We're a start-up moving lab samples and spare parts between clinics with poor roads, and we need an electric fixed-wing cargo drone that takes off and lands vertically. The first aircraft have to be in users' hands soon, then 30 a year. It carries 10 kg, about 14 litres in total, which may be split. Small urgent items must come out at the far end without tools. Aim for 3 m span at most, 50 kg ready to load, and no more than 27 kW in a loaded hover. A normal trip is two minutes of hover and twenty of cruise. Our chargers are for 24-cell packs, 88.8 V nominal, so stay with that.

It travels in a van with a clear space 2.4 m long, 1.3 m wide and 1.3 m high. Taking bits off for that is fine if one person can put them back. It will land on fields and car parks, in dust and light rain, and some landings will be bad: call it 1.2 m/s straight down with no lift. People will be close by, so someone brushing past its side mustn't be able to touch a turning blade. Ground crew need a way to stop everything from outside, and to leave it dead.

We'd like to land near €35,000 in parts and making per aircraft, without a big tooling bill before we know the shape is right. Our workshop and suppliers are what you'd expect for small aircraft: casting, machining, composites, sheet metal, welding, moulding, printing, plastics forming, electronics, and catalogues for the rest.

**Design reasoning**

**What the trip asks for**

1. **Load cases.** The budget is 50 kg plus 10 kg of cargo, 589 N. Four fans of 220 N give 880 N, 1.5 times that, for gusts and control. The other cases are 3 g in flight, about 1 kPa of air pressure at 40 m/s, and the 1.2 m/s touchdown.

**Hover and cruise with the same fans**

2. **Tilting ducts.** Four open 700 mm lift rotors and a pusher would need only half the hover power. But two such rotors beside a 388 mm fuselage are 1,790 mm wide, too wide for the van, and their blades are exposed. I take four ducted fans that tilt from lift to cruise and accept the power.

3. **Where they stand.** Fan axes lie 435 mm from the centre plane. With a duct radius of 150, that makes 1,170 mm with the wings off. Front pivots are 566 mm above ground and rear ones 827. In cruise the front jet then overlaps the rear inlet by only about 18 mm before it spreads.

4. **Rotor and motor.** I buy balanced 250 mm carbon rotors and outrunners of 6.7 kW rated, 9.4 kW peak. A printed rotor is no choice at 12,800 rpm on a hot motor. An open inlet would let a hanging hand reach the blades, so each has a printed guard, a low cone of rings and spokes. ISO 13857 asks for 80 mm behind slots of 10 mm; the blades lie about 85 mm behind these. The slit between guard and lip stays under 8 mm.

**A duct held from one side**

5. **Pivot.** An outboard bearing would need structure carried round the duct, with its own mass, in the 65 mm a side that the van leaves. So each duct hangs on a hollow 7075 shaft, 25 by 19 mm, in two angular-contact bearings 140 mm apart. Full thrust bends it most at the outer bearing: 220 N × 217.5 mm = 48 N·m, over 1,020 mm³ = 47 MPa. The bore takes three 5.5 mm phase leads, which only twist as the duct tilts.

6. **Tilt drive.** A servo in line with the shaft would block those leads, so it sits beside it and drives through 18 and 36 teeth. Thrust crosses the pivot axis and adds no torque. The worst load is air turned into an upright duct: 3.2 kg/s × 25 m/s × 0.12 m ≈ 10 N·m. The drive gives 15 N·m rated and 28 peak. A power-off brake holds it, and a notched steel disc stops it 3° beyond its travel of −10° to 90°.

7. **Cross beam.** One milled 7075 case joins left and right bearing housings and carries both servos, so gear centres don't depend on bonded plates.

**Skins before the shape is settled**

8. **Formed and printed, not laminated.** Carbon skins would be lighter, but every shape needs a mould and every copy needs laying up. At 30 a year and €35,000, I form large shells from ABS: 1.5 mm for the fuselage, 1.2 for ducts, 1.0 for the wing. Nose, tail, fairings and stators are PA12 powder prints, which need no tool. This costs mass; see the check.

9. **Frame.** Flat 3 mm phenolic laminate plates, laser-cut with tenons, locate each other while the glue sets. Keels carry wing, rear ducts, tail and main legs.

**A wing that comes off**

10. **Joiner.** A 30 by 24 mm carbon tube runs through both keels, and each wing slides onto it. One M3 bolt through the rear joiner holds a wing, so the main tube stays undrilled. A self-mating plug parts the servo leads. At 3 g the joiner sees about 600 N·m / 1,565 mm³ = 380 MPa, to be proved on the bought tube.

11. **Surfaces.** Six servos of 3 N·m move flaps, ailerons and ruddervators through equal 35 mm arms. At 1 kPa and a hinge-moment coefficient of 0.5, a ruddervator needs about 2 N·m and a flap 1.4.

**Landing and unloading**

12. **Legs.** The open cargo door sets their length: 100 mm shorter, they would leave it only about 20 mm above flat ground. The main legs are one rolled bow of 10 mm 7075 plate. A rigid nose leg would pass its shock into a 3 mm sill, so it slides 30 mm against a spring of about 40 N/mm. That takes (240 + 1,450) / 2 N × 0.03 m = 25 J. Its 29% share of 70.6 kg at 1.2 m/s is 21 J, including the drop.

13. **Cargo.** A 6-litre tray rests on a belly door that opens 45°. A 10-litre box stands under the battery hatch. Shut, a full tray and the door need about 23 N·m, and the 600 N actuator has a 69 mm lever: 41 N·m. Fully open they need under 20, and it has 27.

**Power and stopping**

14. **Supply.** Two 24-cell packs of 22 Ah hold 3.9 kWh. Main current stays in short busbars and 70 mm² cable, and the signal looms to the front run mostly along the left wall. A nose blower cools the controllers and exhausts at the tail. The stop button opens the contactor and servo relay, cutting all sixteen drives. The key opens both packs' enable loops.

**How it is made at 30 a year**

- Duct, wing and fuselage shells: vacuum-formed and trimmed, until carbon replaces most of them. Ducts split into halves so that they leave the plug.
- Sculpted pieces, wing cores, cover lips and inlet guards: PA12 powder printing, with threaded inserts where covers come off often. Carbon is to replace the fins and tail.
- Frame plates, ribs, horns, links and stop discs: laser-cut; precise holes are drilled or reamed afterwards.
- Housings, shafts, struts, seats and caps: turned 7075. Cross beams and bow saddle: milled.
- Gears: hobbed and case-hardened. Battery rails, longerons and brackets: sawn from stock sections.
- Bought: motors, rotors, servos, packs, controllers, bearings, carbon tubes and avionics.

**Assembly and service**

1. Bond the frame plates, with their electrical units already screwed on.
2. Fit saddle, cross beams, tail bridge and bearing housings, then nose, door and side skins.
3. Build each duct around its stator, screw on its inlet guard and slide its shaft home. Add key, gear, stop disc and lock nut, then the servo.
4. Fit spring, collar and nose leg, then belly panels and main legs.
5. Add shoulder panels, joiners, wings and tail, then the rear covers, packs, box and battery hatch.

To change packs, remove the battery hatch, cargo box and battery stop. To remove a duct, undo six flange screws from the body side and free its leads.

**Check against the brief**

- Span: met, 2,996 mm.
- Van: met, about 2,080 long, 1,170 wide and 1,230 high with the wings off. The wings, about 1.4 m long, fit in the 450 mm free above the fuselage, ahead of the fins. Refitting them alone is to be tried.
- Cargo: room met, about 16 litres. Weight not yet: 10 kg waits for the mass saving below, and door, latch and deck have to be worked out for it at 3 g. The tray needs no tools; the box does. Unloading in fields: met, as the open door clears flat ground by about 20 + 100 = 120 mm. A higher bump under the door still stops it.
- Mass ready to load: **missed**. It is 57.6 kg, and cables add an estimated 3. Loaded at 70.6 kg, peak thrust is 880 / 693 = 1.27 times the weight, less what the inlet guards cost. At rated motor power it is barely above 1 even before that loss, so hover is only for take-off and landing. The front pair has less: the nose leg's 29% puts the centre of gravity about 41 mm ahead of the middle between the pivots, so that pair carries 54%, 374 N. Its peak is 440 / 374 = 1.18 times that, and at rated power it falls short. Carbon skins (but not over the satellite receivers and radio, which carbon would block), fins and tail, and smaller packs if cruise and peak current allow, must save 10.6 kg; how much each gives has to be worked out. The moulds can wait until flights without cargo, which have 880 / 594 = 1.48 before the guards' loss, settle the shape.
- 27 kW hover: **missed** by the estimate, and to be tested. Ideal power at 70.6 kg is 18.7 kW, so rotor, motor and controller together must reach 69%. At an estimated 64% it takes 29 kW. Without those 10.6 kg it takes 18.7 × (60/70.6)^1.5 / 0.64 = 23 kW. What the inlet guards cost comes on top of both, and has to be measured, in cruise too.
- Trip: to be tested. With 80% of the packs used and 1.0 kWh spent hovering, cruise may take 6.4 kW; the drag has to be worked out against that.
- 88.8 V: met.
- Touchdown: the nose spring has the energy, but it pushes with up to 1,450 N on the 3 mm lower sill, whose bending has to be worked out. Bow, keels and nose leg are to be tested, with sideways drift as well, which has more lever on long legs. Half that force sideways would put 725 N × 261 mm / 199 mm³ = 950 MPa on the 14 by 10 mm nose leg, so it needs a stronger tube first.
- Blades: met for someone brushing past. The duct walls cover them from the side at any tilt. On the ground the inlets open upward, 685 and 946 mm high, within reach of a hanging hand, and their guards keep fingers off the blades. The outlets have no guard, so a hand that reaches up into one can still touch a blade. That stays open: outlet guards have to be designed, or I have to ask you whether crews can keep everyone clear. Until then, keep people away while the fans turn.
- Dust and rain: to be tested. Pivots are sealed, but the tail outlets lead to the equipment bay and need baffles if spray gets in.
- Stop and key: met when wired correctly. Stop, key, contactor and blower all plug into one board, so each has a plug coded to fit only its own socket. After a stop the blower runs on until the key is turned.
- €35,000: not costed, which has to be done before release. Formed skins, printed pieces and flat-cut frames serve it, but carbon skins and their moulds will add to it.
- Balance: put cargo in the tray first. All of it in the box moves the centre of gravity forward. A lighter tail does too: work the balance out again once its mass is known.

The model that follows doesn't have the lighter skins, fins, tail and packs yet, nor the stronger nose leg. Those 10.6 kg hold up flights with cargo, and so does measuring what the guards cost. The first delivery therefore has no date yet, and has to be planned once both are settled.

design.py (build123d, millimetres) builds the pieces and their assembly, and ends with product, the parts list, where each made piece names the folder of its shop programs. Its other words: bodies: what moves as one, the first standing still; joins: how the copies of a body hold; joints: a tree, each at 0 in the pose drawn; stops: copies that meet at the end of a range; loops: pins that close a linkage; couples: gears, screws, belts and cables; springs: their two ends; cables: drawn only; order: each copy with the way it comes from, and how far; show: about six seconds of the product at work; carries: the load of its use; yearly: how many are made in a year; spec: the ratings, loads, sizes and flows of such a product; drives: what moves each axis; tools: tool points with their payload; balances: it walks, flies, swims or balances. Part 1 of 5:

FILE: design.py
"""Tilt-duct VTOL cargo drone: 3 m span, 10 kg of cargo. x to starboard, y forward, z up."""

import math
from bisect import bisect
from functools import cache
from itertools import accumulate

from build123d import *


X, Y, Z = Vector(1, 0, 0), Vector(0, 1, 0), Vector(0, 0, 1)
SIDES = (1, -1)  # right, left
BOND = 0.1  # glue line, and play a side in a mortise
TRIM = 0.1  # a formed skin's edge stands back so much from its bonded seam
SEAM = 0.6  # gap round a cover that comes off
SQUEEZE = 0.12  # of a rubber washer or bush
CLEAR = {3: 3.4, 4: 4.5, 5: 5.5, 6: 6.6, 8: 8.4}  # clearance holes
PITCH = {3: 0.5, 4: 0.7, 5: 0.8, 6: 1}
WASHERS = {3: (7, 3.2, 0.5), 4: (9, 4.3, 0.8)}  # outside, bore, thickness

SKIN = 1.5
HULL = [  # y, half width, belly, back, fullness above and below, height of the widest line
    (-690, 72, 712, 750, (4, 3), 732), (-630, 90, 686, 756, (5, 3.5), 726), (-550, 100, 655, 760, (5, 3.5), 716),
    (-460, 105, 618, 760, (5, 3.2), 697), (-380, 112, 560, 755, (4.2, 2.9), 663), (-300, 124, 492, 732, (3, 2.6), 615),
    (-230, 136, 428, 709, (2.8, 2.5), 565), (-160, 150, 366, 696, (2.7, 2.4), 522), (-100, 162, 328, 692, (2.6, 2.4), 495),
    (-40, 172, 303, 692, (2.6, 2.6), 475), (40, 182, 290, 692, (2.6, 2.8), 462), (160, 190, 279, 690, (2.5, 2.9), 450),
    (300, 194, 268, 677, (2.4, 2.9), 435), (450, 185, 256, 648, (2.3, 2.8), 425), (600, 162, 251, 611, (2.2, 2.6), 415),
    (680, 142, 256, 588, (2.2, 2.4), 410), (770, 112, 280, 546, (2.1, 2.2), 405), (900, 88, 303, 510, (2, 2), 403)]
HULL_ENDS = dict(start=(12, "flat"), end=(80, "dome"))
CHINE, SILL, TAIL_SEAM = 350, 570, 626  # heights of the seams
NOSE_Y, DOOR_FRONT, HATCH_Y, DOOR_AFT = 680, 330, 160, -28  # stations of the seams
MAIN_Y, SADDLE_Y, TAIL_Y = -100, -215, -390
UPPER_VENT = [(-57, 619), (57, 619), (54, 572), (30, 562), (-30, 562), (-54, 572)]  # outlets as seen from behind, x and z
LOWER_VENT = [(-56, 503), (56, 503), (54, 449), (-54, 449)]
SLOT_VENT = (66, 17)  # width, height
SLOT_VENT_Z = 432
SIDE_VENT = [(82, 557), (126, 557), (114, 510), (86, 462), (82, 395), (78, 395)]
GRILLE_BAR, GRILLE_SLOT, GRILLE_T = 5, 7, 1.8
VENT_SKIN = 2.2  # the fairing is thicker for its openings
GRILLE_FRONT = [(-200, 410), (-280, 630)]  # its front edge, y and z
INLET = (110, 8, 12, 5)  # slots for cooling air: width, height, pitch, count
INLET_Z = 352
NOSE_BOSSES = [(x * k, z) for x, z in ((112, 500), (116, 345)) for k in SIDES]
VENT_RAIL = (-124, 425, 560)  # aft edge, foot, top
VENT_SCREW_Y, VENT_SCREWS = -111, (435, 545)  # heights
BOSS_D, BOSS_L, LIP_W, LIP_T, TAIL_LIP_T = 14, 14, 32, 2, 2.6
HOOP = (6, 14)  # width, depth
INSERT = (5, 6)  # diameter, length
HATCH_SCREWS = [(x * k, y) for x, y in ((60, HATCH_Y + 10), (24, NOSE_Y - 10)) for k in SIDES]
AVIONICS_SCREWS = [(40 * k, y) for y in (HATCH_Y - 10, SADDLE_Y + 10) for k in SIDES]
DECK_SCREWS = [(40 * k, y) for y in (SADDLE_Y - 10, TAIL_Y + 10) for k in SIDES]
SHOULDER_X = 64  # half the avionics hatch's width
CHIN_RAIL = (340, 670, 328)  # from, to, foot
CHIN_SCREWS, CHIN_SCREW_Z = (355, 505, 655), 336
PITOT_Z, PITOT_D, PITOT_L = 403, 8, 130
STOP_Y, MASTER_Y = 745, 795  # stop button and master switch

PLATE, TENON, WEB = 3, 30, 5
FRONT_Y, DECK_Z, KEEL_X = 450, 420, 70
DECK_TENON_X, TOP_TENON_X, FOOT_TENON_X = 118, 105, 40
KEEL_TENONS = (448, 536)
FRONT_KEEL_TENONS = (385, 515)
KEEL = [(MAIN_Y, 388), (-160, 388), (-300, 526), (-380, 594), (-460, 648), (-560, 674), (-645, 707), (-645, 727), (-541, 727),
        (-541, 749), (-412, 749), (-380, 735), (-300, 700), (SADDLE_Y, 672), (-100, 670), (0, 668), (15, 650), (15, SILL), (MAIN_Y - WEB - 0.2, SILL),
        (MAIN_Y - WEB - 0.2, SILL - PLATE - 0.2), (MAIN_Y, SILL - PLATE - 0.2)]
KEEL_WINDOWS = [(-190, 620, 66), (-285, 640, 76), (-378, 672, 64), (-68, 605, 40), (-232, 486, 26)]  # y, z, diameter
FRONT_KEEL_TOP = 540
FRONT_KEEL_WINDOW = (632, 450, 60, 130)  # y, z, length, height
TONGUE_Y = -320
LONGERON = (20, 2)  # angle: leg, wall
LONGERON_Y = -160  # its aft end
BRIDGE = (20, 15)  # the bar between the keels' tails: width, height
BRIDGE_Y, BRIDGE_TAP = -632, 10
BRIDGE_ENDS = (-5, 5)  # its end screws, along y
BRIDGE_SCREW_X = 54
BATTERY_BAY = (260, 180, 446)  # width, from, to
FRONT_BAY = (180, 459, 600)  # width, from, to
CARGO_BAY = (280, 22, 326)  # width, from, to
YOKE_BAY = (100, -8)  # width, from
POWER_WAY = (138, 462)  # where the cables pass the frames; on both sides
SIGNAL_WAY = (-141, 500)
NOSE_WAY = (-101, 455)
MAIN_WAYS = (-131, -265)  # y, where plus and minus pass the upper sill
WAY_D = 28
AIR_WAY = (42, 386, 44)  # through the main frame, under the packs: x, z, side

# ---- Ducts and fans; z along the fan's axis, from the pivot
DUCT_X = 435
FRONT_PIVOT = (500, 466)  # y, z
REAR_PIVOT = (-500, 727)  # y, z
PODS = [(side, *pivot) for pivot in (FRONT_PIVOT, REAR_PIVOT) for side in SIDES]
LIP, RIM, EXIT, CONE_TIP = 119, 112, -86, -279  # the shells end at the rim, under the dark lip
FAN_D, TIP_GAP, FAN_Z, BLADES = 250, 1.8, 36, 8
VANES, HUB_D, DUCT_WALL = 5, 96, 1.2
THROAT = FAN_D / 2 + TIP_GAP
COWL = [(136, 124), (142.5, LIP), (147, RIM), (149.5, 96), (150, 68), (147.5, 14), (144, -25)]  # radius, height; a joggle parts it from the skirt
COWL_SKIRT = [(143, -26.5), (139.5, -55), (135, EXIT), (133.5, -96)]
LINER = [(143, 123), (137, LIP), (132.5, 113), (128.5, 100), (THROAT, 70)]
LINER_STRAIGHT = 12
LINER_EXIT = (133, -96)  # radius, height; it meets the cowl in a glue line at the exit
LIP_NOSE = [(147, RIM + TRIM), (144.5, 116.5), (140, LIP), (135.3, 116.5), (132.1, RIM + TRIM)]  # radius, height
LIP_WALL, LIP_TONGUE, LIP_SKIRT = 1, 8, 3
GUARD_BAR, GUARD_GAP, GUARD_DEPTH = 1.6, 10, 6  # the inlet guard's bars: width, clear distance, depth
GUARD_RINGS, GUARD_SPOKES, GUARD_PCD = 10, 18, 280
GUARD_PAD, GUARD_SEAT, GUARD_FOOT, GUARD_RISE = LIP + 0.5, LIP + 4.5, LIP + 7.5, 30  # heights of its posts' feet, screw heads and rim; its cone's rise
COWL_SCREWS = (56, 0)  # heights
COWL_SCREW_ANGLE = 87.5
COWL_WASHER = (6, 3, 0.8)  # outside, bore, thickness
BLISTER_X, BLISTER_MIDDLE = 167, 110
DUCT_RIB = (5, 0.5, 1.2)  # half angles of flanges and web, and the flanges' thickness
DUCT_RIB_Z = (-50, 103)
BLISTER = [(EXIT, 54, 128), (-72, 64, 152), (-48, 70, 165), (-10, 68, 171), (25, 58, 170), (60, 38, 158), (86, 24, 144)]  # z, half width, reach
SENSE_Z, SENSE_WAY, SENSE_D = 58, -26, 6  # the sensor cable: where it leaves the blister, where it passes the vane, its diameter
SLEEVE = (9, 7, 12)  # rubber, where that cable passes a skin: hole, bore, length
SLEEVE_X, COWL_SLEEVE_X = (160, 122), -158  # in the side skin and the tail; in the cowl
CONE_SCREW = (50, -28.5, 40)  # radius, height, and slant down toward the duct's exit
CONE = [(48, -32), (48, -90), (45.5, -145), (38, -195), (25, -240), (10, -272), (0, CONE_TIP)]  # radius, height
VANE_TOP, VANE_CHORD, VANE_T = 10, 60, 5
STRUT_VANE = (15, 85, 31)  # top, chord, thickness
BLADE = [(44, 34, 56, 6), (70, 38, 43, 4.6), (98, 38, 33, 3.4), (128, 34, 26, 2.4)]  # radius, chord, angle, thickness
SEAT_TOP, SEAT_FOOT, SEAT_D, SEAT_HUB = 15, -17, 90, 64
SEAT_BORE, SEAT_FLANGE = 26, 5
SEAT_WINDOW = (22, -2)  # three radial holes: diameter, height
STRUT_STOP, STRUT_PIN_X, STRUT_PIN = 15, 23.5, (6, 8)  # from the fan's axis: the strut's shoulder and its dowel; diameter, length
MOTOR_D, MOTOR_L, MOTOR_BASE, MOTOR_RECESS = 80, 58, 8, 5
MOTOR_PCD, MOTOR_SHAFT, ROTOR_PCD = 50, 12, 30
ROTOR_WEB, ROTOR_WALL, ROTOR_FOOT, SPINNER_H = 4, 3, 20, 36
ROTOR_VENT_D, ROTOR_VENT_PCD = 12, 56  # cooling air through bell and hub
SPINNER_VENTS = (14, 40, 6)  # diameter, pitch circle, count
MOTOR_TOP = SEAT_TOP + MOTOR_L

# ---- Tilt joints: stations along the pivot from the centre plane
TILT = (-10, 90)  # degrees forward from hover
OVERRUN = 3
SHAFT_D, SHAFT_BORE = 25, 19
BEARING_D, BEARING_W, RING_D = 42, 9, 31  # angular-contact bearing 71905, and its inner ring
JOURNAL_D, RACE_SEAT_D = SHAFT_D - 0.01, BEARING_D - 0.02  # g6 and N7: the thrust turns with the shaft, so the outer rings are the tight ones
SHAFT_X, THREAD_X, NUT_X, DISC_X = 26, 32, 35, 42
GEAR_X, TEETH_X, HOUSING_X, CAP_X = 47, 48, KEEL_X + PLATE, 222
FLANGE_X = 268
MAGNET_SEAT, MAGNET_D, NUT_THREAD, NUT_D = 22, 34, 24, 38
CAP_THREAD, FINE = 48, 1.5
SEAL = (30, 40, 5)  # bore, outside, width
FLANGE_D, FLANGE_T, FLANGE_PCD, FLANGE_SCREWS = 62, 6, 50, 6
PILOT_D = 32
KEY_W, KEY_H, KEY_L, KEY_DEPTH = 5, 3, 18, 1.8  # thin square-ended key to DIN 6885-3 B; a deeper one would cut through the hollow shaft
KEY_X = DISC_X + 0.1
MODULE, GEAR_TEETH, PINION_TEETH, FACE = 1.25, 36, 18, 12
BACKLASH, PINION_BORE, PINION_KEY = 0.06, 10, 3
PINION_Z = -8
PINION_Y = math.sqrt((MODULE * (GEAR_TEETH + PINION_TEETH) / 2) ** 2 - PINION_Z ** 2)
TILT_SERVO = (38, 60, 34)  # depth, length, width
TILT_SERVO_X, TILT_SERVO_NOSE = 3, 13
TILT_SERVO_SCREWS = (4, 36)
TILT_SERVO_DOWELS, SERVO_DOWEL = [(12, 7), (28, 31)], (4, 8)  # from its shaft and from its face; diameter, length
BEAM_Y = (-38, 90)  # from, to
BEAM_Z = (-28, 22)  # from, to
BEAM_WALL, BEAM_END, BEAM_FLOOR, BEAM_R = 3, 8, 3, 6.5
BEAM_BORE = 33
BEAM_WINDOW = (32, 40)  # width, length
BEAM_WINDOW_Y = -7
FLOOR_Z = BEAM_Z[0] + BEAM_FLOOR
HOUSING_SCREWS = [(y, z) for y in (-27, 27) for z in (-14, 14)]  # y, z
DOWEL_Y = 29
DOWEL = (4, 14)  # diameter, length
HOUSING_L, HOUSING_FLANGE, HOUSING_FLATS, HOUSING_WAIST = CAP_X - HOUSING_X, 74, 49, 38
HOUSING_BORE = 34
DISC_D, DISC_NOTCH = 48, 33
END_STOP_X, END_STOP_W = 43, 9.2  # an M5 nut, across its corners
ENCODER = (20, 44)  # width, length
ENCODER_X, ENCODER_Y = 28, -8
ENCODER_SCREWS = [(-5, -17), (5, -17)]
SPACER = 3
TOP_SCREWS = [(65 * k, y) for y in (BEAM_Y[0] + 4.5, BEAM_Y[1] - 6) for k in SIDES]
BELLY_SCREWS = [(50 * k, -28) for k in SIDES]
STRUT_X = FLANGE_X + FLANGE_T
STRUT_L = DUCT_X - STRUT_STOP - STRUT_X
# Turned outlines as (diameter, place along the piece's axis)
SHAFT = [(d, x - SHAFT_X) for d, x in (
    (MAGNET_SEAT - 1, SHAFT_X), (MAGNET_SEAT, SHAFT_X + 0.5), (MAGNET_SEAT, THREAD_X), (NUT_THREAD, THREAD_X + 1), (NUT_THREAD, DISC_X + 0.2),
    (JOURNAL_D, DISC_X + 0.7), (JOURNAL_D, CAP_X), (SEAL[0] - 1, CAP_X), (SEAL[0], CAP_X + 1.5), (SEAL[0], FLANGE_X),
    (FLANGE_D - 1, FLANGE_X), (FLANGE_D, FLANGE_X + 0.5), (FLANGE_D, STRUT_X))]
SHAFT_WAIST = [(d, x - SHAFT_X) for d, x in ((JOURNAL_D, 86), (24.6, 88), (24.6, 207), (JOURNAL_D, 209))]  # the outer bearing slides over it
SHAFT_RELIEF = (21.8, DISC_X - 2.3 - SHAFT_X, 2.5)  # diameter, from, width
SHAFT_HOLE = [(PILOT_D + 1, STRUT_X - SHAFT_X), (PILOT_D, STRUT_X - SHAFT_X - 0.5), (PILOT_D, STRUT_X - SHAFT_X - 2.5),
              (SHAFT_BORE, STRUT_X - SHAFT_X - 2.5)]
STRUT = [(PILOT_D - 1.05, -2), (PILOT_D - 0.05, -1.5), (PILOT_D - 0.05, 0), (FLANGE_D, 0), (FLANGE_D, FLANGE_T), (SHAFT_D + 1.9, FLANGE_T),
         (SHAFT_D - 0.1, FLANGE_T + 1), (SHAFT_D - 0.1, STRUT_L - 1), (SHAFT_D - 2.1, STRUT_L)]
HOUSING = [(HOUSING_FLANGE, 0), (HOUSING_FLANGE, FLANGE_T), (CAP_THREAD, FLANGE_T), (CAP_THREAD, 12), (HOUSING_WAIST, 24),
           (HOUSING_WAIST, HOUSING_L - 26),
           (CAP_THREAD, HOUSING_L - 12), (CAP_THREAD, HOUSING_L - 1), (CAP_THREAD - 2, HOUSING_L)]
BEARING_SEAT = [(BEARING_D + 1, 0), (RACE_SEAT_D, 0.5), (RACE_SEAT_D, BEARING_W), (37, BEARING_W), (37, BEARING_W + 1), (HOUSING_BORE, BEARING_W + 1)]
CAP = [(53, -10), (54, -9.5), (54, 2), (72, 2), (72, 5), (48, 5), (48, 7.5), (47, 8)]
CAP_SEAT = [(SEAL[1] + 1, 8), (SEAL[1], 7.5), (SEAL[1], 8 - SEAL[2]), (37, 8 - SEAL[2])]
CAP_RELIEF = (CAP_THREAD + 0.6, -3, 3)
SEAT = [(SEAT_HUB - 1, SEAT_FOOT), (SEAT_HUB, SEAT_FOOT + 0.5), (SEAT_HUB, SEAT_TOP - SEAT_FLANGE), (SEAT_D - 1, SEAT_TOP - SEAT_FLANGE),
        (SEAT_D, SEAT_TOP - SEAT_FLANGE + 0.5), (SEAT_D, SEAT_TOP)]
GEAR_L, GEAR_TIP, PINION_TIP, PINION_L = HOUSING_X - GEAR_X, MODULE * (GEAR_TEETH + 2), MODULE * (PINION_TEETH + 2), FACE + 1
GEAR = [(RING_D, 0), (RING_D, TEETH_X - GEAR_X), (GEAR_TIP, TEETH_X - GEAR_X), (GEAR_TIP, TEETH_X - GEAR_X + FACE),
        (RING_D, TEETH_X - GEAR_X + FACE), (RING_D, GEAR_L)]

# ---- Wing; heights from the chord plane
WING_Z, WING_ROOT, WING_TIP, WING_SKIN = 629, 228, 1370, 1
CAMBER = 0.4
NOSE_SEAM = 0.15  # glue line between the upper and lower skins
LEAD = (144, 30)  # leading edge at root and tip
THICK = (59, 41)  # root, tip
TRAIL, HINGE_Y, SHROUD_Y = -210, -140, -134
RIB_T, FLAP_L, FLAP_R, FLAP_WALL = 2, 283, 11, 1
HINGE_ROD, HINGE_BORE = 4, 4.4
HORNS = [WING_ROOT + RIB_T + 1 + FLAP_L, WING_TIP - RIB_T - 1 - FLAP_L]  # flap, aileron
SPAR = (-20, 3)  # y, z
REAR_SPAR = (-115, 0)  # y, z
WIRE_WAY = (8, 3)  # y, z
WIRE_HOLE = 12
WINGLET_SPIGOT = 6
JOINER = (30, 24, 1000)  # outside, bore, length
INNER_SPAR = (33, 30.2, 158, 804)  # outside, bore, from, to
OUTER_SPAR = (30, 28, 700, WING_TIP + WINGLET_SPIGOT)  # outside, bore, from, to
REAR_JOINER = (10, 600)  # diameter, length
REAR_TUBE = (12, 10.2, 158, WING_TIP + WINGLET_SPIGOT)  # outside, bore, from, to
WING_BOLT_X, WING_BOLT_GRIP = 195, 24  # through the rear joiner, so that the main one stays undrilled
REAR_JOINER_HOLES = [REAR_JOINER[1] / 2 + k * WING_BOLT_X for k in SIDES]
CORE_WALL, CORE_CAP, CORE_EDGE, CORE_NOSE = 0.8, 5, 8, 12  # wall; widths of a rib's caps, the rear web's flanges and the nose strap
CORE_RIBS, CORE_ENDS = 4, (64, 54)  # in each bay: count, and the room for the servos at its ends
CORE_GAP, CORE_WINDOW = 2.5, 45  # room for the metal ribs' glue fillets; the longest window in a rib's nose
RIB_AFT = HINGE_Y + FLAP_R + 3
PLUG = (16, 10, 8)  # wing connector: diameter, and its nose's diameter and length
PLUG_X = (128, 154, 186)  # socket's back, mating face, plug's back
ROOT_FAIRING = [(70, 158, -213, 84), (150, 152, -211, 67)]  # x, leading edge, trailing edge, thickness
WINGLET_BEND = (75, 50, 104)  # radius, cant, straight
WINGLET_TIP = (-112, -200, 11)  # leading edge, trailing edge, thickness
ARM, LINK_L, HORN_T, HORN_TAIL = 35, 78, 3, 20
LINK_PIN = 4
FLAP_PIN = (32, 4, 30)  # aft of the hinge, diameter, length
SERVO = (40, 20, 36)  # standard case: length, width, height
SERVO_NOSE, SERVO_DEPTH, SERVO_EAR = 10, 26, 2.5
SERVO_HOLES = (-14, 34)  # 48 apart, from the shaft
ARM_Z = 13.5
SERVO_RIB_T = 3
SERVO_RIBS = [x - ARM_Z - SERVO_RIB_T for x in HORNS]
RIBS = [WING_ROOT, SERVO_RIBS[0], (WING_ROOT + WING_TIP - RIB_T) / 2, SERVO_RIBS[1], WING_TIP - RIB_T]  # inboard faces
RIB_THICK = [SERVO_RIB_T if x in SERVO_RIBS else RIB_T for x in RIBS]
SERVO_HOLE = (45, 60)  # each servo leaves its wing through it: width, length
SERVO_HOLE_AT = (11.5, -72)  # outboard of the horn, and y
LID = (73, 74, 1.2)  # width, length, thickness
LID_X, LID_SAG, LID_SCREW_X = 9.5, 0.65, 31.5  # outboard of the horn, depth of its curve, half its screws' pitch
LID_BED = 0.3  # room under it for the formed skin's scatter and paint
ARM_SLOT = (7, 54)  # width, length
HORN_SLOT = (7, 20)  # width, length
SLOT_R = 2.5
RIB_SCREWS = [(HINGE_Y + LINK_L - at, 0) for at in SERVO_HOLES]

# ---- V-tail; s along the fin from where its plane meets the centre plane
DIHEDRAL, FIN_Z = 39, 666
FIN_CUTS = (197, 400, 570, 723)  # root, two joints, tip
FIN_WALL, FIN_RIB = 1.2, 3
FIN_LEAD = (-455, -928)  # root, tip
FIN_TRAIL = (-835, -1077)  # root, tip
FIN_THICK = (36, 16)  # root, tip
FIN_HINGE_Y, HINGE_SWEEP = -715, 30
FIN_STUB = [(70, -396, -690, 62), (135, -410, -742, 43)]  # s, leading edge, trailing edge, thickness
STUB_END = -765
RUDDER_CUTS = (200, 450, 690)  # root, joint, tip
RUDDER_R = (10.5, 5.6)  # nose radius at root and tip
TAIL_HORN = 125  # along the hinge
TAIL_LUG, TAIL_SERVO_DROP = 335, 6
TAIL_WAY = (56, 12)  # the servo lead: ahead of the hinge, diameter
FIN_SPARS = [(27, -75, 500), (125, -105, 215)]  # ahead of the hinge, from, to
FIN_ROD = (-20, 590)  # from, to
COVER = (70, 66)  # length, width
COVER_AT = (-18, 68)
COVER_T = 1.5
COVER_SCREWS = (-29, 29)

# ---- Legs
RAKE, FEET_Y = 7, -194  # the bow's slant, and where its plane passes z = 0
GROUND = -100  # the floor's height among the sizes here: so the open cargo door stays about 120 above it; PLACES lifts all to z = 0
BOW_GROUND = GROUND / math.cos(math.radians(RAKE))  # the same along the bow's plane
BOW = (10, 54, 22)  # thickness; width at the saddle and at the feet
BOW_TOP, BOW_END, BOW_NECK = 360, 12, 50  # height of its middle; its ends and the end of its taper, above the ground
BOW_PATH = [(20, 27, 95), (11, -75, 95), (11, -16, 380), (182, -26, 95)]  # from the middle: straight, then turn and radius
SADDLE_TOP, SADDLE_L, SADDLE_CHEEK, SADDLE_BASE, SADDLE_R = 462, 74, 7, 15, 38
SADDLE_SCREWS = [(y, z) for z in (417, 453) for y in (-26, 26)]
SADDLE_WINDOW, SADDLE_WINDOW_Z = (36, 52, 10), 426  # in each cheek: length, height, radius
BOW_SCREWS = [(x, k * (BOW[1] / 2 + 3.5)) for x in (-11, 11) for k in SIDES]  # beside the bow, which has no holes
BOW_CLAMP = (42, 80, 6)  # width, length, thickness
SADDLE_FOOT = [(BOW_PATH[0][0], BOW_TOP + BOW[0] / 2), (KEEL_X, 388)]
NOSE_LEG_Y = 645
NOSE_LEG = (14, 10)  # outside, bore
SOCKET_FOOT, SOCKET_D = 191, 24
SOCKET_FLANGE = (57, 6)  # diameter, thickness
SOCKET_PCD, LEG_BOLT_Z, LEG_BOLT_D = 32, 263, 5
LEG_FAIRING_Z = 240
LEG_STROKE, LEG_TOP = 30, 561
LEG_SLOT = (LEG_STROKE + LEG_BOLT_D, CLEAR[LEG_BOLT_D])  # length, width
LEG_SLOT_Z = LEG_BOLT_Z + LEG_STROKE / 2 - SOCKET_FOOT
LEG_BUSH = (16, 17, 22, 1)  # ISO 3547 flanged bush: diameter and length, its flange's diameter and thickness
SPRING_D, SPRING_WIRE, SPRING_COILS, SPRING_FREE = 57, 6.5, 3.5, 82
SPRING_PILOT = (SPRING_D - 2 * SPRING_WIRE - 1, 4)  # diameter, length
COLLAR_T, COLLAR_BORE, COLLAR_LEAD = 10, 24.5, 0.5
SPRING_ENDS = (LEG_BOLT_Z + COLLAR_T / 2, CHINE - SOCKET_FLANGE[1])
SOCKET_SEAT = SPRING_ENDS[1] - SOCKET_FOOT
SOCKET = [(SOCKET_D - 6, 0), (SOCKET_D, 14), (SOCKET_D, SOCKET_SEAT - SPRING_PILOT[1]), (SPRING_PILOT[0] - 2, SOCKET_SEAT - SPRING_PILOT[1]),
          (SPRING_PILOT[0], SOCKET_SEAT - SPRING_PILOT[1] + 1), (SPRING_PILOT[0], SOCKET_SEAT), (SOCKET_FLANGE[0], SOCKET_SEAT),
          (SOCKET_FLANGE[0], CHINE - SOCKET_FOOT)]
LEG_COLLAR = [(SPRING_PILOT[0] - 2, COLLAR_T + SPRING_PILOT[1]), (SPRING_PILOT[0], COLLAR_T + SPRING_PILOT[1] - 1), (SPRING_PILOT[0], COLLAR_T),
              (SPRING_D, COLLAR_T), (SPRING_D, 0)]
COLLAR_HOLE = [(COLLAR_BORE + 2 * COLLAR_LEAD, LEG_COLLAR[0][1]), (COLLAR_BORE, LEG_COLLAR[0][1] - COLLAR_LEAD), (COLLAR_BORE, 0)]

# ---- Cargo door and batteries
DOOR_HINGE = (-40, 319)  # y, z
DOOR_OPEN, DOOR_ARM_X, DOOR_ARM_T, DOOR_TAIL = 45, 40, 3, 20
DOOR_PIN = (4, 16)  # diameter, length
TRAY = (272, 31, 305)  # width, from, to; it holds 6 litres
TRAY_FLOOR, TRAY_TOP, TRAY_WALL, TRAY_BILGE = 314, 398, 1.2, (24, 18)  # its lower edges are cut back: width, height
YOKE = ((8, 30), (345, 369))  # the block between the door's beams that the actuator pulls: y, z
CATCH = ((306, 318), (352, 385))  # the block that the latch enters: y, z
YOKE_TENON, CATCH_TENON = (12, 14), (5, 20)  # along y and z
BOX = (252, 199, 433, 177)  # the upper hold, 10 litres: width, from, to, height
BOX_WALL, BOX_RIM, BOX_FOOT = 1.1, 6, 10
BOX_FEET = [(118 * k, y) for y in (230, 410) for k in SIDES]
HAND_HOLE = (90, 24)
LATCH_Y, LATCH_OPEN, LATCH_PLAY = 350, 80, 0.5
LATCH_RAMP = (-30, -6, 5)  # it lifts a sagging door: from, to, rise
LATCH_REST = (12, 1.5, 350)  # square tube: side, wall, length
LATCH_REST_Y = 333
ACTUATOR_FOOT = Vector(0, -82, 398)
DOOR_LUG = Vector(0, 14, 378)
ACTUATOR = (65, 20, 26)  # length, width, height
ACTUATOR_NECK, ACTUATOR_ROD, ACTUATOR_SPARE = 18, 8, 3  # with the door shut, the rod has so much stroke left
BRACKET = (20, 22, 3)  # channel: width, legs, wall
BRACKET_Z = (356, 418)
BRACKET_SCREWS = (372, 406)
PACK = (125, 260, 136)  # width, length, height
PACK_Y, PACK_X = MAIN_Y + PLATE + 3, 65
BUMPERS = [(79, 440), (79, 548), (10, 468), (10, 518)]  # rubber, between each pack and the main frame: x and z
RAIL = (15, 2)  # angle: leg, wall
PACK_STOP = (30, 2, 170)  # angle: leg, wall, length
PACK_Z = DECK_Z + PLATE + RAIL[1]
SOCKET_Z, TERMINAL_Z = PACK_Z + PACK[2] / 2, 14
CONTACTS = [(9, 10), (-9, 8)]  # plus and minus: height and diameter; a pack that is upside down doesn't go on
GRIP = (90, 56, 32, 14)  # a pack's sunk handles: width, length, depth, and the bar across
BUSBAR = (146, 16, 5)  # length, width, thickness
BUS_COVER = (194, 54, 42, 1.5)  # length, width, depth, wall
LUG = (20, 4, 16, 24)  # for 70 mm2 and M8: the palm's width and thickness, the barrel's diameter and length
LUG_NECK = 18  # from its hole to its barrel
STOP_SCREW_X = 60

# ---- Electrical units: length, width, height and the distance between the two M4 holes underneath
UNITS = {"Motor controller": (120, 55, 28, 96), "Converter": (80, 44, 24, 60), "Satellite receiver": (50, 50, 16, 30), "Contactor": (64, 48, 58, 52),
         "Main fuse": (80, 34, 32, 60), "Fuse block": (110, 60, 30, 90), "Battery socket": (56, 46, 18, 44), "Radio": (70, 45, 20, 50),
         "Rangefinder": (44, 36, 30, 30), "Flight computer": (85, 45, 30, 60)}
CONTROLLER_FAN = (50, 15)  # on each motor controller's fins: side, depth
AVIONICS = (110, 90, 2)  # width, length, thickness
AVIONICS_Y = 80
DAMPER = (15, 20)  # diameter, height
DAMPERS = [(x, y) for x in (-44, 44) for y in (-35, 35)]
BOARD = (124, 118)  # width, length
BOARD_Y, BOARD_T, STANDOFF = -40, 1.6, 12
BOARD_SCREWS = [(x, y) for x in (-57, 57) for y in (-52, 54)]  # ahead of the wing joiner and aft of it, in a driver's reach
RANGEFINDER_Z = 290
RECEIVER_X, RECEIVER_Y = 34, 624  # their compasses stand far from the main leads
BLOWER = (80, 38, 77)  # side, depth, bore
BLOWER_Z = 418
BLOWER_SCREWS = [(j * 71.5 / 2, k * 71.5 / 2) for j in SIDES for k in SIDES]


def frame(at, z, x=None):
    return Plane(at, z_dir=z, x_dir=x).location if x is not None else Plane(at, z_dir=z).location


def spot(place, *point):
    return (place * Pos(*point)).position


MOUNTS = {  # each unit's places, and the plate under each
    "Motor controller": [(frame((k * x, y, z), k * way * X, Y), host)
                         for x, way, y, z, host in ((HOUSING_X, 1, 535, 392, "Front keel"), (KEEL_X, -1, -205, 535, "Keel")) for k in SIDES],
    "Converter": [(frame((k * 102, -40, SILL), Z, Y), "Upper sill") for k in SIDES],
    "Satellite receiver": [(frame((k * RECEIVER_X, RECEIVER_Y, SILL), Z, Y), "Upper sill") for k in SIDES],
    "Contactor": [(frame((-38, -185, SILL), Z, Y), "Upper sill")],
    "Main fuse": [(frame((40, -185, SILL), Z, Y), "Upper sill")],
    "Fuse block": [(frame((0, -280, SILL), Z, X), "Upper sill")],
    "Battery socket": [(frame((k * PACK_X, MAIN_Y, SOCKET_Z), -Y, X), "Main frame") for k in SIDES],
    "Radio": [(frame((0, NOSE_Y, 500), Y, X), "Nose frame")],
    "Rangefinder": [(frame((0, NOSE_Y, RANGEFINDER_Z + 10), Y, X), "Nose frame")],
    "Flight computer": [(frame((0, AVIONICS_Y, SILL + DAMPER[1] + AVIONICS[2]), Z, X), "Avionics tray")]}
FLAT = lambda z: Plane.XY.offset(z)
ACROSS = lambda y: Plane((0, y + PLATE, 0), X, -Y)
LENGTHWISE = lambda x: Plane((x, 0, 0), Y, X)
PLATES = {"Upper sill": FLAT(SILL - PLATE), "Lower sill": FLAT(CHINE), "Deck": FLAT(DECK_Z), "Main frame": ACROSS(MAIN_Y),
          "Front frame": ACROSS(FRONT_Y),
          "Nose frame": ACROSS(NOSE_Y - PLATE), "Keel": LENGTHWISE(KEEL_X), "Front keel": LENGTHWISE(KEEL_X),
          "Avionics tray": Plane((0, AVIONICS_Y, SILL + DAMPER[1]))}
TOE_R = BOW[2] / 2 + 1
BOW_PLACE = Pos(0, FEET_Y, TOE_R * (1 - math.cos(math.radians(RAKE)))) * Rot(-RAKE, 0, 0)  # its round toes touch the floor
LATCH_PLACE = frame((0, LATCH_Y, CHINE + PLATE + WASHERS[3][2]), Z, X)
BRIDGE_TOP = REAR_PIVOT[1] + SEAM / 2
FINS = [frame((0, 0, FIN_Z), (-math.sin(math.radians(DIHEDRAL)), 0, k * math.cos(math.radians(DIHEDRAL))),
              (k * math.cos(math.radians(DIHEDRAL)), 0, math.sin(math.radians(DIHEDRAL)))) for k in SIDES]
FIN_HINGE = Pos(FIN_CUTS[0], FIN_HINGE_Y, 0) * Rot(0, 0, -HINGE_SWEEP)  # x along the hinge, y forward


# ======== Shapes that several pieces are cut from

FAR = 2000
UP, DOWN = (Align.CENTER, Align.CENTER, Align.MIN), (Align.CENTER, Align.CENTER, Align.MAX)


def block(x=(-FAR, FAR), y=(-FAR, FAR), z=(-FAR, FAR)):
    (x0, x1), (y0, y1), (z0, z1) = sorted(x), sorted(y), sorted(z)
    return Solid.make_box(x1 - x0, y1 - y0, z1 - z0, Plane((x0, y0, z0)))


def rod(at, way, d, length):
    return Solid.make_cylinder(d / 2, length, Plane(at, z_dir=way))


def circle_of(d, count, start=0):
    return [(d / 2 * math.cos(a), d / 2 * math.sin(a)) for a in (math.radians(start + 360 * i / count) for i in range(count))]


def both(x, y):
    return [(k * x, y) for k in SIDES]


def half_section(outline):
    """The face that a list of (diameter, length) encloses, ready to revolve about z."""
    return Face(Wire.make_polygon([(d / 2, 0, z) for d, z in outline]))


def between(pair, ends, at):
    return pair[0] + (pair[1] - pair[0]) * (at - ends[0]) / (ends[1] - ends[0])


def hull_section(y, half, z0, z1, powers, mid):
    """The outline across the fuselage: two half superellipses that meet at the widest line."""
    edges = []
    for high, power in zip((z1 - mid, z0 - mid), powers):
        turns = [k * math.pi / 400 for k in range(401)]
        fine = [Vector(half * math.copysign(abs(math.cos(t)) ** (2 / power), math.cos(t)), y,
                       mid + high * (abs(math.sin(t)) ** (2 / power) if 0 < k < 400 else 0)) for k, t in enumerate(turns)]
        run = [0, *accumulate((b - a).length for a, b in zip(fine, fine[1:]))]
        spots = [(bisect(run, s := run[-1] * k / 12) - 1, s) for k in range(1, 12)]
        points = [fine[0], *(fine[i] + (fine[i + 1] - fine[i]) * ((s - run[i]) / (run[i + 1] - run[i])) for i, s in spots), fine[-1]]
        edges.append(Edge.make_spline(points, [Z * math.copysign(run[-1] / 12, way * high) for way in (1, -1)], parameters=list(range(13)),
                                      scale=False))
    return Wire(edges)


def rounded_end(row, depth, how):
    """Rows that close an end over depth, as a "dome" or "flat" with a round edge."""
    y, half, z0, z1, above, below, mid = row
    rows = []
    for f in (0.12, 0.2, 0.3, 0.4, 0.5, 0.6, 0.7, 0.8, 0.87, 0.93, 0.97, 0.99, 1):
        size, edge = (f, 0) if how == "dome" else (1, abs(depth) * (1 - f))
        rows.append((y + depth * (1 - math.sqrt(1 - f * f)), half * size - edge, mid + (z0 - mid) * size + edge, mid + (z1 - mid) * size - edge,
                     above, below, mid))
    return rows


def evenly(rows, count=44):
    """Rows at even steps, on curves that pass through the given ones without overshoot."""
    steps = [math.hypot(b[0] - a[0], max(abs(v - u) for u, v in zip(a[1:4], b[1:4]))) for a, b in zip(rows, rows[1:])]
    rates = [[(v - u) / h for u, v in zip(a, b)] for a, b, h in zip(rows, rows[1:], steps)]
    slopes = [rates[0], *([2 * p * q / (p + q) if p * q > 0 else 0 for p, q in zip(a, b)] for a, b in zip(rates, rates[1:])), rates[-1]]
    out = []
    for i in range(count):
        s, k = i * sum(steps) / (count - 1), 0
        while k < len(steps) - 1 and s > steps[k]:
            s, k = s - steps[k], k + 1
        t, h = s / steps[k], steps[k]
        out.append([(1 + 2 * t) * (1 - t) ** 2 * a + t * (1 - t) ** 2 * h * p + t * t * (3 - 2 * t) * b + t * t * (t - 1) * h * q
                    for a, b, p, q in zip(rows[k], rows[k + 1], slopes[k], slopes[k + 1])])
    return out


@cache
def hull(wall=0):
    """The fuselage as one solid, or the room that lies wall inside it."""
    rows = [(y, half, z0, z1, *powers, mid) for y, half, z0, z1, powers, mid in HULL]
    rows = evenly(rounded_end(rows[0], *HULL_ENDS["start"]) + rows[1:-1] + rounded_end(rows[-1], -HULL_ENDS["end"][0], HULL_ENDS["end"][1])[::-1])
    sections = []
    for k, (y, half, z0, z1, above, below, mid) in enumerate(rows):
        a, b = rows[max(k - 1, 0)], rows[min(k + 1, len(rows) - 1)]
        side, belly, back = (wall * min(math.hypot(1, (b[i] - a[i]) / (b[0] - a[0])), 2) for i in (1, 2, 3))
        end = {0: 1, len(rows) - 2: -0.6, len(rows) - 1: -1}.get(k, 0) * wall
        sections.append(hull_section(y + end, half - side, z0 + belly, z1 - back, (above, below), mid))
    return Solid.make_loft(sections)


@cache
def skin(wall=SKIN):
    return hull().cut(hull(wall))


@cache
def lining(thick, wall=SKIN):
    """A layer bonded to the inside of the skin."""
    return hull(wall + BOND).cut(hull(wall + BOND + thick))


def surface(wall, start, way):
    """Where a line from inside meets the hull, and the outward normal there."""
    hits = [(p, n) for p, n in hull(wall).find_intersection_points(Axis(start, way)) if (p - Vector(start)).dot(Vector(way)) > 0]
    return min(hits, key=lambda hit: (hit[0] - Vector(start)).length)


def room(start, way, across):
    """The farthest that a plate with its faces at start and start + across reaches along way."""
    return min((surface(SKIN, Vector(start) + shift, way)[0] - Vector(start) - shift).length for shift in (Vector(), across)) - BOND


@cache
def frame_outline(y):
    """A cross frame's outline inside the skin, in x and z."""
    ways = [Vector(math.sin(a), 0, math.cos(a)) for a in (math.radians(k * 7.5) for k in range(25))]
    right = [(way.X * (r := room((0, y, DECK_Z + 40), way, Y * PLATE)), DECK_Z + 40 + way.Z * r) for way in ways]
    return Face(Wire([Edge.make_spline([(*p, 0) for p in right + [(-x, z) for x, z in right[-2:0:-1]]], periodic=True)]))


@cache
def level_outline(z, y0, y1):
    """A level plate's outline inside the skin, in x and y."""
    right = [Vector(room((0, y, z), X, Z * PLATE), y) for y in (y0 + (y1 - y0) * k / 30 for k in range(31))]
    left = [Vector(-p.X, p.Y) for p in right]
    return Face(Wire([Edge.make_spline(right), Edge.make_line(right[-1], left[-1]), Edge.make_spline(left[::-1]), Edge.make_line(left[0], right[0])]))


def unit_holes(host):
    """Where the electrical units' screws pass that plate."""
    points = [PLATES[host].to_local_coords(spot(place, k * UNITS[name][3] / 2, 0, 0)) for name, places in MOUNTS.items()
              for place, on in places if on == host for k in SIDES]
    return sorted({(round(p.X, 3), round(p.Y, 3)) for p in points})


@cache
def skin_seat(start, way, wall=SKIN):
    """A cover screw's place on the fuselage (z outward), and the depth of the skin there."""
    point, normal = surface(0, start, way)
    return frame(point, normal, Y.cross(normal)), (surface(wall, point - normal * 10, normal)[0] - point).length


def screw_seat(x, y):
    """One on the back."""
    return skin_seat((x, y, SILL - 10 if y > MAIN_Y else TAIL_SEAM), (0, 0, 1))


HATCH_SEATS, AVIONICS_SEATS, DECK_SEATS = ([screw_seat(*p) for p in screws] for screws in (HATCH_SCREWS, AVIONICS_SCREWS, DECK_SCREWS))
CHIN_SEATS = [skin_seat((0, y, CHIN_SCREW_Z), (k, 0, 0)) for k in SIDES for y in CHIN_SCREWS]
VENT_SEATS = [skin_seat((0, VENT_SCREW_Y, z), (k, 0, 0), VENT_SKIN) for k in SIDES for z in VENT_SCREWS]
SWITCH_SEATS = [skin_seat((0, y, PITOT_Z), (0, 0, 1))[0] for y in (STOP_Y, MASTER_Y)]
LIP_SEATS = {"Nose lip": HATCH_SEATS[2:], "Hatch lip": HATCH_SEATS[:2] + AVIONICS_SEATS[:2], "Deck lip": AVIONICS_SEATS[2:] + DECK_SEATS[:2],
             "Tail lip": DECK_SEATS[2:], "Right chin rail": CHIN_SEATS[:3], "Left chin rail": CHIN_SEATS[3:],
             "Right vent rail": VENT_SEATS[:2], "Left vent rail": VENT_SEATS[2:]}


def insert_bosses(seats):
    return [place * rod((0, 0, -depth - 9), Z, 11, 8) for place, depth in seats]


def insert_holes(seats):
    return [place * rod((0, 0, -20), Z, INSERT[0], 22) for place, depth in seats]


def cover_lip(seam, seats, foot, hoop=False, thick=LIP_T):
    """A strip under a seam: bonded to the fixed skin, it seats the cover and holds its threaded inserts."""
    with BuildPart() as lip:
        add(lining(thick) & block(y=(seam - LIP_W / 2, seam + LIP_W / 2), z=(foot, FAR)))
        if hoop:  # a web that ties the shoulder panels together
            add(lining(LIP_T + HOOP[1]) & block(y=(seam - HOOP[0] / 2, seam + HOOP[0] / 2), z=(foot, FAR)))
        add(insert_bosses(seats))
        add(insert_holes(seats), mode=Mode.SUBTRACT)
    return lip.part


def cover_holes(seats):
    return [place * rod((0, 0, -6), Z, CLEAR[4], 10) for place, depth in seats]


def foil(lead, trail, thick, inset=0, camber=0):
    """A NACA four-digit section in the x-y plane, its nose toward +x; inset: the inside of a skin that thick."""
    def point(q):
        t = q * q
        half = 5 * thick * (0.2969 * abs(q) - 0.126 * t - 0.3516 * t ** 2 + 0.2843 * t ** 3 - 0.1015 * t ** 4) + 0.4 * t
        return Vector(lead + (trail - lead) * t, half * (math.copysign(1, q) + camber * (1 - t) ** 3))
    last = 0.93 if inset else 1
    points = [point(q) + Z.cross((point(q + 1e-4) - point(q - 1e-4)).normalized()) * inset for q in (last * k / 14 for k in range(-14, 15))]
    return Wire([Edge.make_spline(points, parameters=list(range(len(points)))), Edge.make_line(points[-1], points[0])])


def wing_foil(x, inset=0):
    return foil(between(LEAD, (WING_ROOT, WING_TIP), x), TRAIL, between(THICK, (WING_ROOT, WING_TIP), x), inset, CAMBER)


@cache
def wing(inset=0):
    return Solid.make_loft([LENGTHWISE(x) * wing_foil(x, inset) for x in (WING_ROOT - 40, WING_TIP + 40)], ruled=True)


def fin_foil(s, inset=0):
    return LENGTHWISE(s) * foil(*(between(pair, (FIN_CUTS[0], FIN_CUTS[-1]), s) for pair in (FIN_LEAD, FIN_TRAIL, FIN_THICK)), inset)


@cache
def fin(inset=0):
    return Solid.make_loft([fin_foil(s, inset) for s in (FIN_CUTS[0] - 10, FIN_CUTS[-1] + 10)], ruled=True)


def on_hinge(ahead, start, end, d):
    """A rod parallel to the ruddervator's hinge."""
    return FIN_HINGE * rod((start, ahead, 0), X, d, end - start)


def nose_radius(along):
    return between(RUDDER_R, (0, FIN_ROD[1]), along)


def flap_section(r, chord, inset=0):
    """A round nose about the hinge, and straight flanks to the trailing edge; x forward."""
    r, tail = r - inset, (Vector(-chord, 0.6) if not inset else Vector(-chord * (1 - (inset + 0.4) / r), 0.9))
    top = math.atan2(tail.Y, tail.X) - math.acos(r / tail.length)
    a, b = Vector(r * math.cos(top), r * math.sin(top)), Vector(r * math.cos(top), -r * math.sin(top))
    return Wire([Edge.make_three_point_arc(b, (r, 0), a), *Wire.make_polygon([a, tail, (tail.X, -tail.Y), b], close=False).edges()])


@cache
def ruddervator(inset=0):
    taper = math.atan2(FIN_TRAIL[0] - FIN_TRAIL[1], FIN_CUTS[-1] - FIN_CUTS[0])
    sweep = math.radians(HINGE_SWEEP)
    chord = lambda along: ((FIN_HINGE_Y - FIN_TRAIL[0]) * math.cos(taper) - along * math.sin(sweep - taper)) / math.cos(sweep - taper)
    return FIN_HINGE * Solid.make_loft([LENGTHWISE(a) * flap_section(nose_radius(a), chord(a), inset) for a in (-20, FIN_ROD[1] + 30)], ruled=True)


@cache
def stub(inset):
    return Solid.make_loft([LENGTHWISE(s) * foil(*sizes, inset) for s, *sizes in FIN_STUB] + [fin_foil(FIN_CUTS[0], inset)])


@cache
def tail_skin():
    """The tail cone with both fin stubs, hollow."""
    aft, hollow = block(y=(STUB_END, TAIL_Y)), stub(SKIN) & block(x=(0, FIN_CUTS[0] - FIN_RIB), y=(FIN_HINGE_Y + 38, 0))
    with BuildPart() as tail:
        add(hull() & block(y=(-FAR, TAIL_Y + 20)))
        add([place * stub(0) for place in FINS])
        add(hull(SKIN), mode=Mode.SUBTRACT)
        add([place * hollow for place in FINS], mode=Mode.SUBTRACT)
        add(aft, mode=Mode.INTERSECT)
        add(rod((-FAR / 2, *REAR_PIVOT), X, HOUSING_WAIST + 6, FAR), mode=Mode.SUBTRACT)
    return tail.part

def involute(teeth):
    """A spur gear's face, 20 degrees pressure angle, with a tooth on +x."""
    pitch = MODULE * teeth / 2
    base, tip, root = pitch * math.cos(math.radians(20)), pitch + MODULE, pitch - 1.25 * MODULE
    roll = lambda r: math.tan(math.acos(base / max(r, base))) - math.acos(base / max(r, base))
    half = lambda r: (math.pi * MODULE / 2 - BACKLASH) / (2 * pitch) + roll(pitch) - roll(r)
    edges = []
    for k in range(teeth):
        at = lambda r, side, k=k: Vector(r, 0).rotate(Axis.Z, 360 * k / teeth + math.degrees(side * half(r)))
        edges += [Edge.make_line(at(root, -1), at(base, -1)), Edge.make_three_point_arc(at(base, -1), at(pitch, -1), at(tip, -1)),
                  Edge.make_three_point_arc(at(tip, -1), at(tip, 0), at(tip, 1)), Edge.make_three_point_arc(at(tip, 1), at(pitch, 1), at(base, 1)),
                  Edge.make_line(at(base, 1), at(root, 1)), Edge.make_line(at(root, 1), at(root, -1, k + 1))]
    return Face(Wire(edges))


def mirrored(part, about=Plane.YZ):
    with BuildPart() as left:
        mirror(part, about=about)
    return left.part


# ======== Fuselage skin

SHOULDER_PANEL = dict(x=(SHOULDER_X + SEAM, FAR), y=(SADDLE_Y, HATCH_Y), z=(SILL + TRIM, FAR))
AVIONICS_PANEL = dict(x=(-SHOULDER_X, SHOULDER_X), y=(SADDLE_Y, HATCH_Y), z=(SILL, FAR))
DECK_PANEL = dict(y=(TAIL_Y + SEAM, SADDLE_Y - SEAM), z=(TAIL_SEAM, FAR))
WING_HOLES = [(y, WING_Z + z, d) for (y, z), d in ((SPAR, JOINER[0] + 1), (REAR_SPAR, REAR_JOINER[0] + 1), (WIRE_WAY, PLUG[0] + 2 * BOND))]
SIDE_PANEL = dict(x=(0, FAR), y=(MAIN_Y + TRIM, NOSE_Y - TRIM), z=(CHINE + TRIM, SILL - TRIM))
HATCH_PANEL = dict(y=(HATCH_Y + SEAM, NOSE_Y - SEAM), z=(SILL + SEAM, FAR))
CHIN_PANEL = dict(y=(DOOR_FRONT, NOSE_Y - SEAM), z=(0, CHINE - SEAM))
DOOR_PANEL = dict(y=(DOOR_AFT + 4, DOOR_FRONT - 2), z=(0, CHINE - 1))
SOCKET_HOLE = SOCKET_D + 1
SENSE_HOLE, TAIL_SENSE_HOLE = (FRONT_PIVOT[0] + 48, FRONT_PIVOT[1] + 36), (REAR_PIVOT[0] + 45, REAR_PIVOT[1] + 17)
SIDE_HOLES = [(*FRONT_PIVOT, CAP_THREAD + 2), (*SENSE_HOLE, SLEEVE[0])]


@cache
def make_right_side_skin():
    with BuildPart() as side:
        add(skin() & block(**SIDE_PANEL))
        with BuildSketch(Plane.YZ):
            for y, z, d in SIDE_HOLES:
                with Locations((y, z)):
                    Circle(d / 2)
        extrude(amount=FAR, mode=Mode.SUBTRACT)
    return side.part


def make_left_side_skin():
    return mirrored(make_right_side_skin())


def make_battery_hatch():
    with BuildPart() as hatch:
        add(skin() & block(**HATCH_PANEL))
        add(cover_holes(HATCH_SEATS), mode=Mode.SUBTRACT)
    return hatch.part


def make_chin_panel():
    with BuildPart() as chin:
        add(skin() & block(**CHIN_PANEL))
        add([rod((0, NOSE_LEG_Y, 0), Z, SOCKET_HOLE, CHINE), *cover_holes(CHIN_SEATS)], mode=Mode.SUBTRACT)
    return chin.part


def make_cargo_door():
    with BuildPart() as door:
        add(skin() & block(**DOOR_PANEL))
    return door.part


def wall_bosses(points, y, way):
    """Screw bosses along y, each webbed to the skin beside it."""
    with BuildPart() as bosses:
        with BuildSketch(Plane.XZ.offset(-y)):
            for x, z in points:
                with Locations((x + math.copysign(20, x), z)):
                    SlotCenterToCenter(40, BOSS_D)
        extrude(amount=-way * BOSS_L)
        add(hull(SKIN / 2), mode=Mode.INTERSECT)
        add([rod((x, y, z), Y * way, 2.8, BOSS_L - 2) for x, z in points], mode=Mode.SUBTRACT)
    return bosses.part


def make_nose_cone():
    with BuildPart() as nose:
        add(skin() & block(y=(NOSE_Y, FAR)))
        add(wall_bosses(NOSE_BOSSES, NOSE_Y, 1))
        add([*(seat * rod((0, 0, -5), Z, 30, 6) for seat in SWITCH_SEATS), rod((0, HULL[-1][0] - 22, PITOT_Z), Y, PITOT_D + 8, 23)])
        add([*(seat * rod((0, 0, -6), Z, 16.3, 8) for seat in SWITCH_SEATS), rod((0, HULL[-1][0] - 30, PITOT_Z), Y, PITOT_D + 0.3, 40)],
            mode=Mode.SUBTRACT)
        with BuildSketch(Plane.XZ.offset(-HULL[-1][0])):  # slots for cooling air; rain drains by the rangefinder's window
            with Locations((0, INLET_Z)), GridLocations(0, INLET[2], 1, INLET[3]):
                SlotOverall(*INLET[:2])
        extrude(amount=HULL[-1][0] - NOSE_Y - 60, mode=Mode.SUBTRACT)
        add(rod((0, NOSE_Y + UNITS["Rangefinder"][2] / 2 + 2, 0), Z, 26, RANGEFINDER_Z), mode=Mode.SUBTRACT)
    return nose.part


def make_avionics_hatch():
    with BuildPart() as hatch:
        add(skin() & block(**AVIONICS_PANEL))
        add(cover_holes(AVIONICS_SEATS), mode=Mode.SUBTRACT)
    return hatch.part


@cache
def make_right_shoulder_panel():
    with BuildPart() as shoulder:
        add(skin() & block(**SHOULDER_PANEL))
        with BuildSketch(Plane.YZ):
            for y, z, d in WING_HOLES:
                with Locations((y, z)):
                    Circle(d / 2)
        extrude(amount=FAR, mode=Mode.SUBTRACT)
    return shoulder.part


def make_left_shoulder_panel():
    return mirrored(make_right_shoulder_panel())


def make_nose_lip():
    return cover_lip(NOSE_Y, LIP_SEATS["Nose lip"], SILL + 1)


def make_hatch_lip():
    return cover_lip(HATCH_Y, LIP_SEATS["Hatch lip"], SILL + 12, hoop=True)


def make_deck_lip():
    return cover_lip(SADDLE_Y, LIP_SEATS["Deck lip"], TAIL_SEAM + 4, hoop=True)


def make_tail_lip():
    return cover_lip(TAIL_Y, LIP_SEATS["Tail lip"], REAR_PIVOT[1] + 2, thick=TAIL_LIP_T)


@cache
def make_right_chin_rail():
    """An angle that is bonded under the lower sill, and holds the chin panel's inserts."""
    aft, front, foot = CHIN_RAIL
    seats = LIP_SEATS["Right chin rail"]
    with BuildPart() as rail:
        add(lining(LIP_T) & block((0, FAR), (aft, front), (foot, CHINE)))
        add(lining(LIP_T + HOOP[1]) & block((0, FAR), (aft, front), (CHINE - LIP_T, CHINE)))
        add(insert_bosses(seats))
        add(insert_holes(seats), mode=Mode.SUBTRACT)
    return rail.part


def make_left_chin_rail():
    return mirrored(make_right_chin_rail())


@cache
def make_right_vent_rail():
    """Bonded to the main frame's aft face, it holds the inserts for the vent fairing's screws."""
    aft, foot, top = VENT_RAIL
    seats = LIP_SEATS["Right vent rail"]
    with BuildPart() as rail:
        add(lining(LIP_T, VENT_SKIN) & block((0, FAR), (aft, MAIN_Y), (foot, top)))
        for ends in ((foot, POWER_WAY[1] - WAY_D / 2 - 2), (SIGNAL_WAY[1] + WAY_D / 2 + 2, top)):
            add(lining(LIP_T + HOOP[1], VENT_SKIN) & block((0, FAR), (MAIN_Y - LIP_T, MAIN_Y), ends))
        add(insert_bosses(seats))
        add(insert_holes(seats), mode=Mode.SUBTRACT)
    return rail.part


def make_left_vent_rail():
    return mirrored(make_right_vent_rail())


def vent_openings():
    with BuildSketch(Plane.XZ.offset(-MAIN_Y + 60)) as vents:
        for outline in (UPPER_VENT, LOWER_VENT):
            Polygon(*outline[::-1], align=None)
        fillet(vents.vertices(), 6)
        with Locations((0, SLOT_VENT_Z)):
            SlotOverall(*SLOT_VENT)
        Polygon(*SIDE_VENT[::-1], align=None)
        Polygon(*[(-x, z) for x, z in SIDE_VENT], align=None)
    return vents.sketch


def bow_line():
    """The centre line of the bow's right half, from the middle to the foot, in x and z."""
    at, heading, edges = Vector(0, 0, BOW_TOP), X, []
    for straight, turn, radius in BOW_PATH:
        start = at + heading * straight
        centre = start + heading.rotate(Axis.Y, -math.copysign(90, turn)) * radius
        swung = lambda angle: centre + (start - centre).rotate(Axis.Y, -angle)
        edges += [Edge.make_line(at, start), Edge.make_three_point_arc(start, swung(turn / 2), swung(turn))]
        at, heading = swung(turn), heading.rotate(Axis.Y, -turn)
    return edges + [Edge.make_line(at, (at.X, 0, BOW_GROUND + BOW_END))]


def make_vent_fairing():
    crown = [(p.X, p.Z + BOW[0] / 2 + 4) for p in (e @ t for e in bow_line()[1:4] for t in (0, 0.25, 0.5, 0.75))]
    with BuildPart() as fairing:
        add(skin(VENT_SKIN) & (block(y=(-FAR, MAIN_Y), z=(CHINE, SILL - SEAM)) + block(y=(-FAR, SADDLE_Y - SEAM), z=(CHINE, TAIL_SEAM - SEAM))))
        add([*cover_holes(VENT_SEATS), hull(SKIN) & block(y=(MAIN_Y - WEB - 1, 0), z=(SILL - PLATE - 1, FAR))], mode=Mode.SUBTRACT)
        stringer = hull(SKIN / 2) & block(y=(-FAR, MAIN_Y - BOSS_L), z=(SILL - 5, SILL - 2))
        add(stringer - [hull(SKIN + 9), block(x=(-KEEL_X - 8, KEEL_X + 8))])
        extrude(vent_openings(), amount=FAR, dir=-Y, mode=Mode.SUBTRACT)
        with BuildSketch(Plane(BOW_PLACE * Plane.XZ.offset(BOW[1] / 2 + 4).location)):  # channel for the leg bow
            Polygon((crown[-1][0], 0), *crown[::-1], *[(-x, z) for x, z in crown], (-crown[-1][0], 0), align=None)
        extrude(amount=-2 * SADDLE_L, mode=Mode.SUBTRACT)
        add(BOW_PLACE * block((-KEEL_X - 1, KEEL_X + 1), (-SADDLE_L / 2 - 1, SADDLE_L), (0, SADDLE_TOP)), mode=Mode.SUBTRACT)
    return fairing.part


def make_vent_grille():
    """A dark finger guard behind the five outlets."""
    bottom, top, step = SLOT_VENT_Z - 16, UPPER_VENT[0][1] + 4, GRILLE_BAR + GRILLE_SLOT
    with BuildPart() as grille:
        with BuildSketch(Plane.XZ.offset(-MAIN_Y + 60)) as bars:
            edge = [(42, bottom), (88, 448), (135, 505), (135, SILL - 6), (68, SILL - 6), (64, top)]
            Polygon(*edge, *[(-x, z) for x, z in edge[::-1]], align=None)
            for z0, count, places in ((LOWER_VENT[-1][1] + 6, 4, [(0, 100)]), (UPPER_VENT[3][1] + 14, 4, [(0, 96)]), (SLOT_VENT_Z, 1, [(0, 54)]),
                                      (512, 4, [(98, 26), (-98, 26)])):
                for x, width in places:
                    with Locations([(x, z0 + step * k) for k in range(count)]):
                        Rectangle(width, GRILLE_SLOT, mode=Mode.SUBTRACT)
        extrude(amount=FAR)
        with BuildSketch(Plane.YZ):
            Polygon(*GRILLE_FRONT, *[(TAIL_Y - 100, z) for y, z in GRILLE_FRONT[::-1]], align=None)
        extrude(amount=FAR, both=True, mode=Mode.INTERSECT)
        add(lining(GRILLE_T, VENT_SKIN), mode=Mode.INTERSECT)
    return grille.part


def make_tail_deck():
    with BuildPart() as deck:
        add(skin() & block(**DECK_PANEL))
        add(cover_holes(DECK_SEATS), mode=Mode.SUBTRACT)
    return deck.part


def make_tail_belly():
    y, z = REAR_PIVOT
    with BuildPart() as belly:
        add(tail_skin() & block(z=(TAIL_SEAM, z - SEAM / 2)))
        add(Compound([rod((dx, y + dy, z + BEAM_Z[0]), -Z, 11, 80) for dx, dy in BELLY_SCREWS]) & hull(SKIN / 2))
        add([rod((dx, y + dy, z + BEAM_Z[0]), -Z, 2.8, 13) for dx, dy in BELLY_SCREWS], mode=Mode.SUBTRACT)
    return belly.part


TOP_SEAT = 4  # of the tail's washers, above cross beam and bridge
TAIL_POSTS = [Vector(0, *REAR_PIVOT) + Vector(x, y, BEAM_Z[1]) for x, y in TOP_SCREWS] + [Vector(k * BRIDGE_SCREW_X, BRIDGE_Y, BRIDGE_TOP)
    for k in SIDES]
TAIL_WEBS = [(-549, -543), (BRIDGE_Y - 4, BRIDGE_Y + 4)]  # they carry the fins' bending across
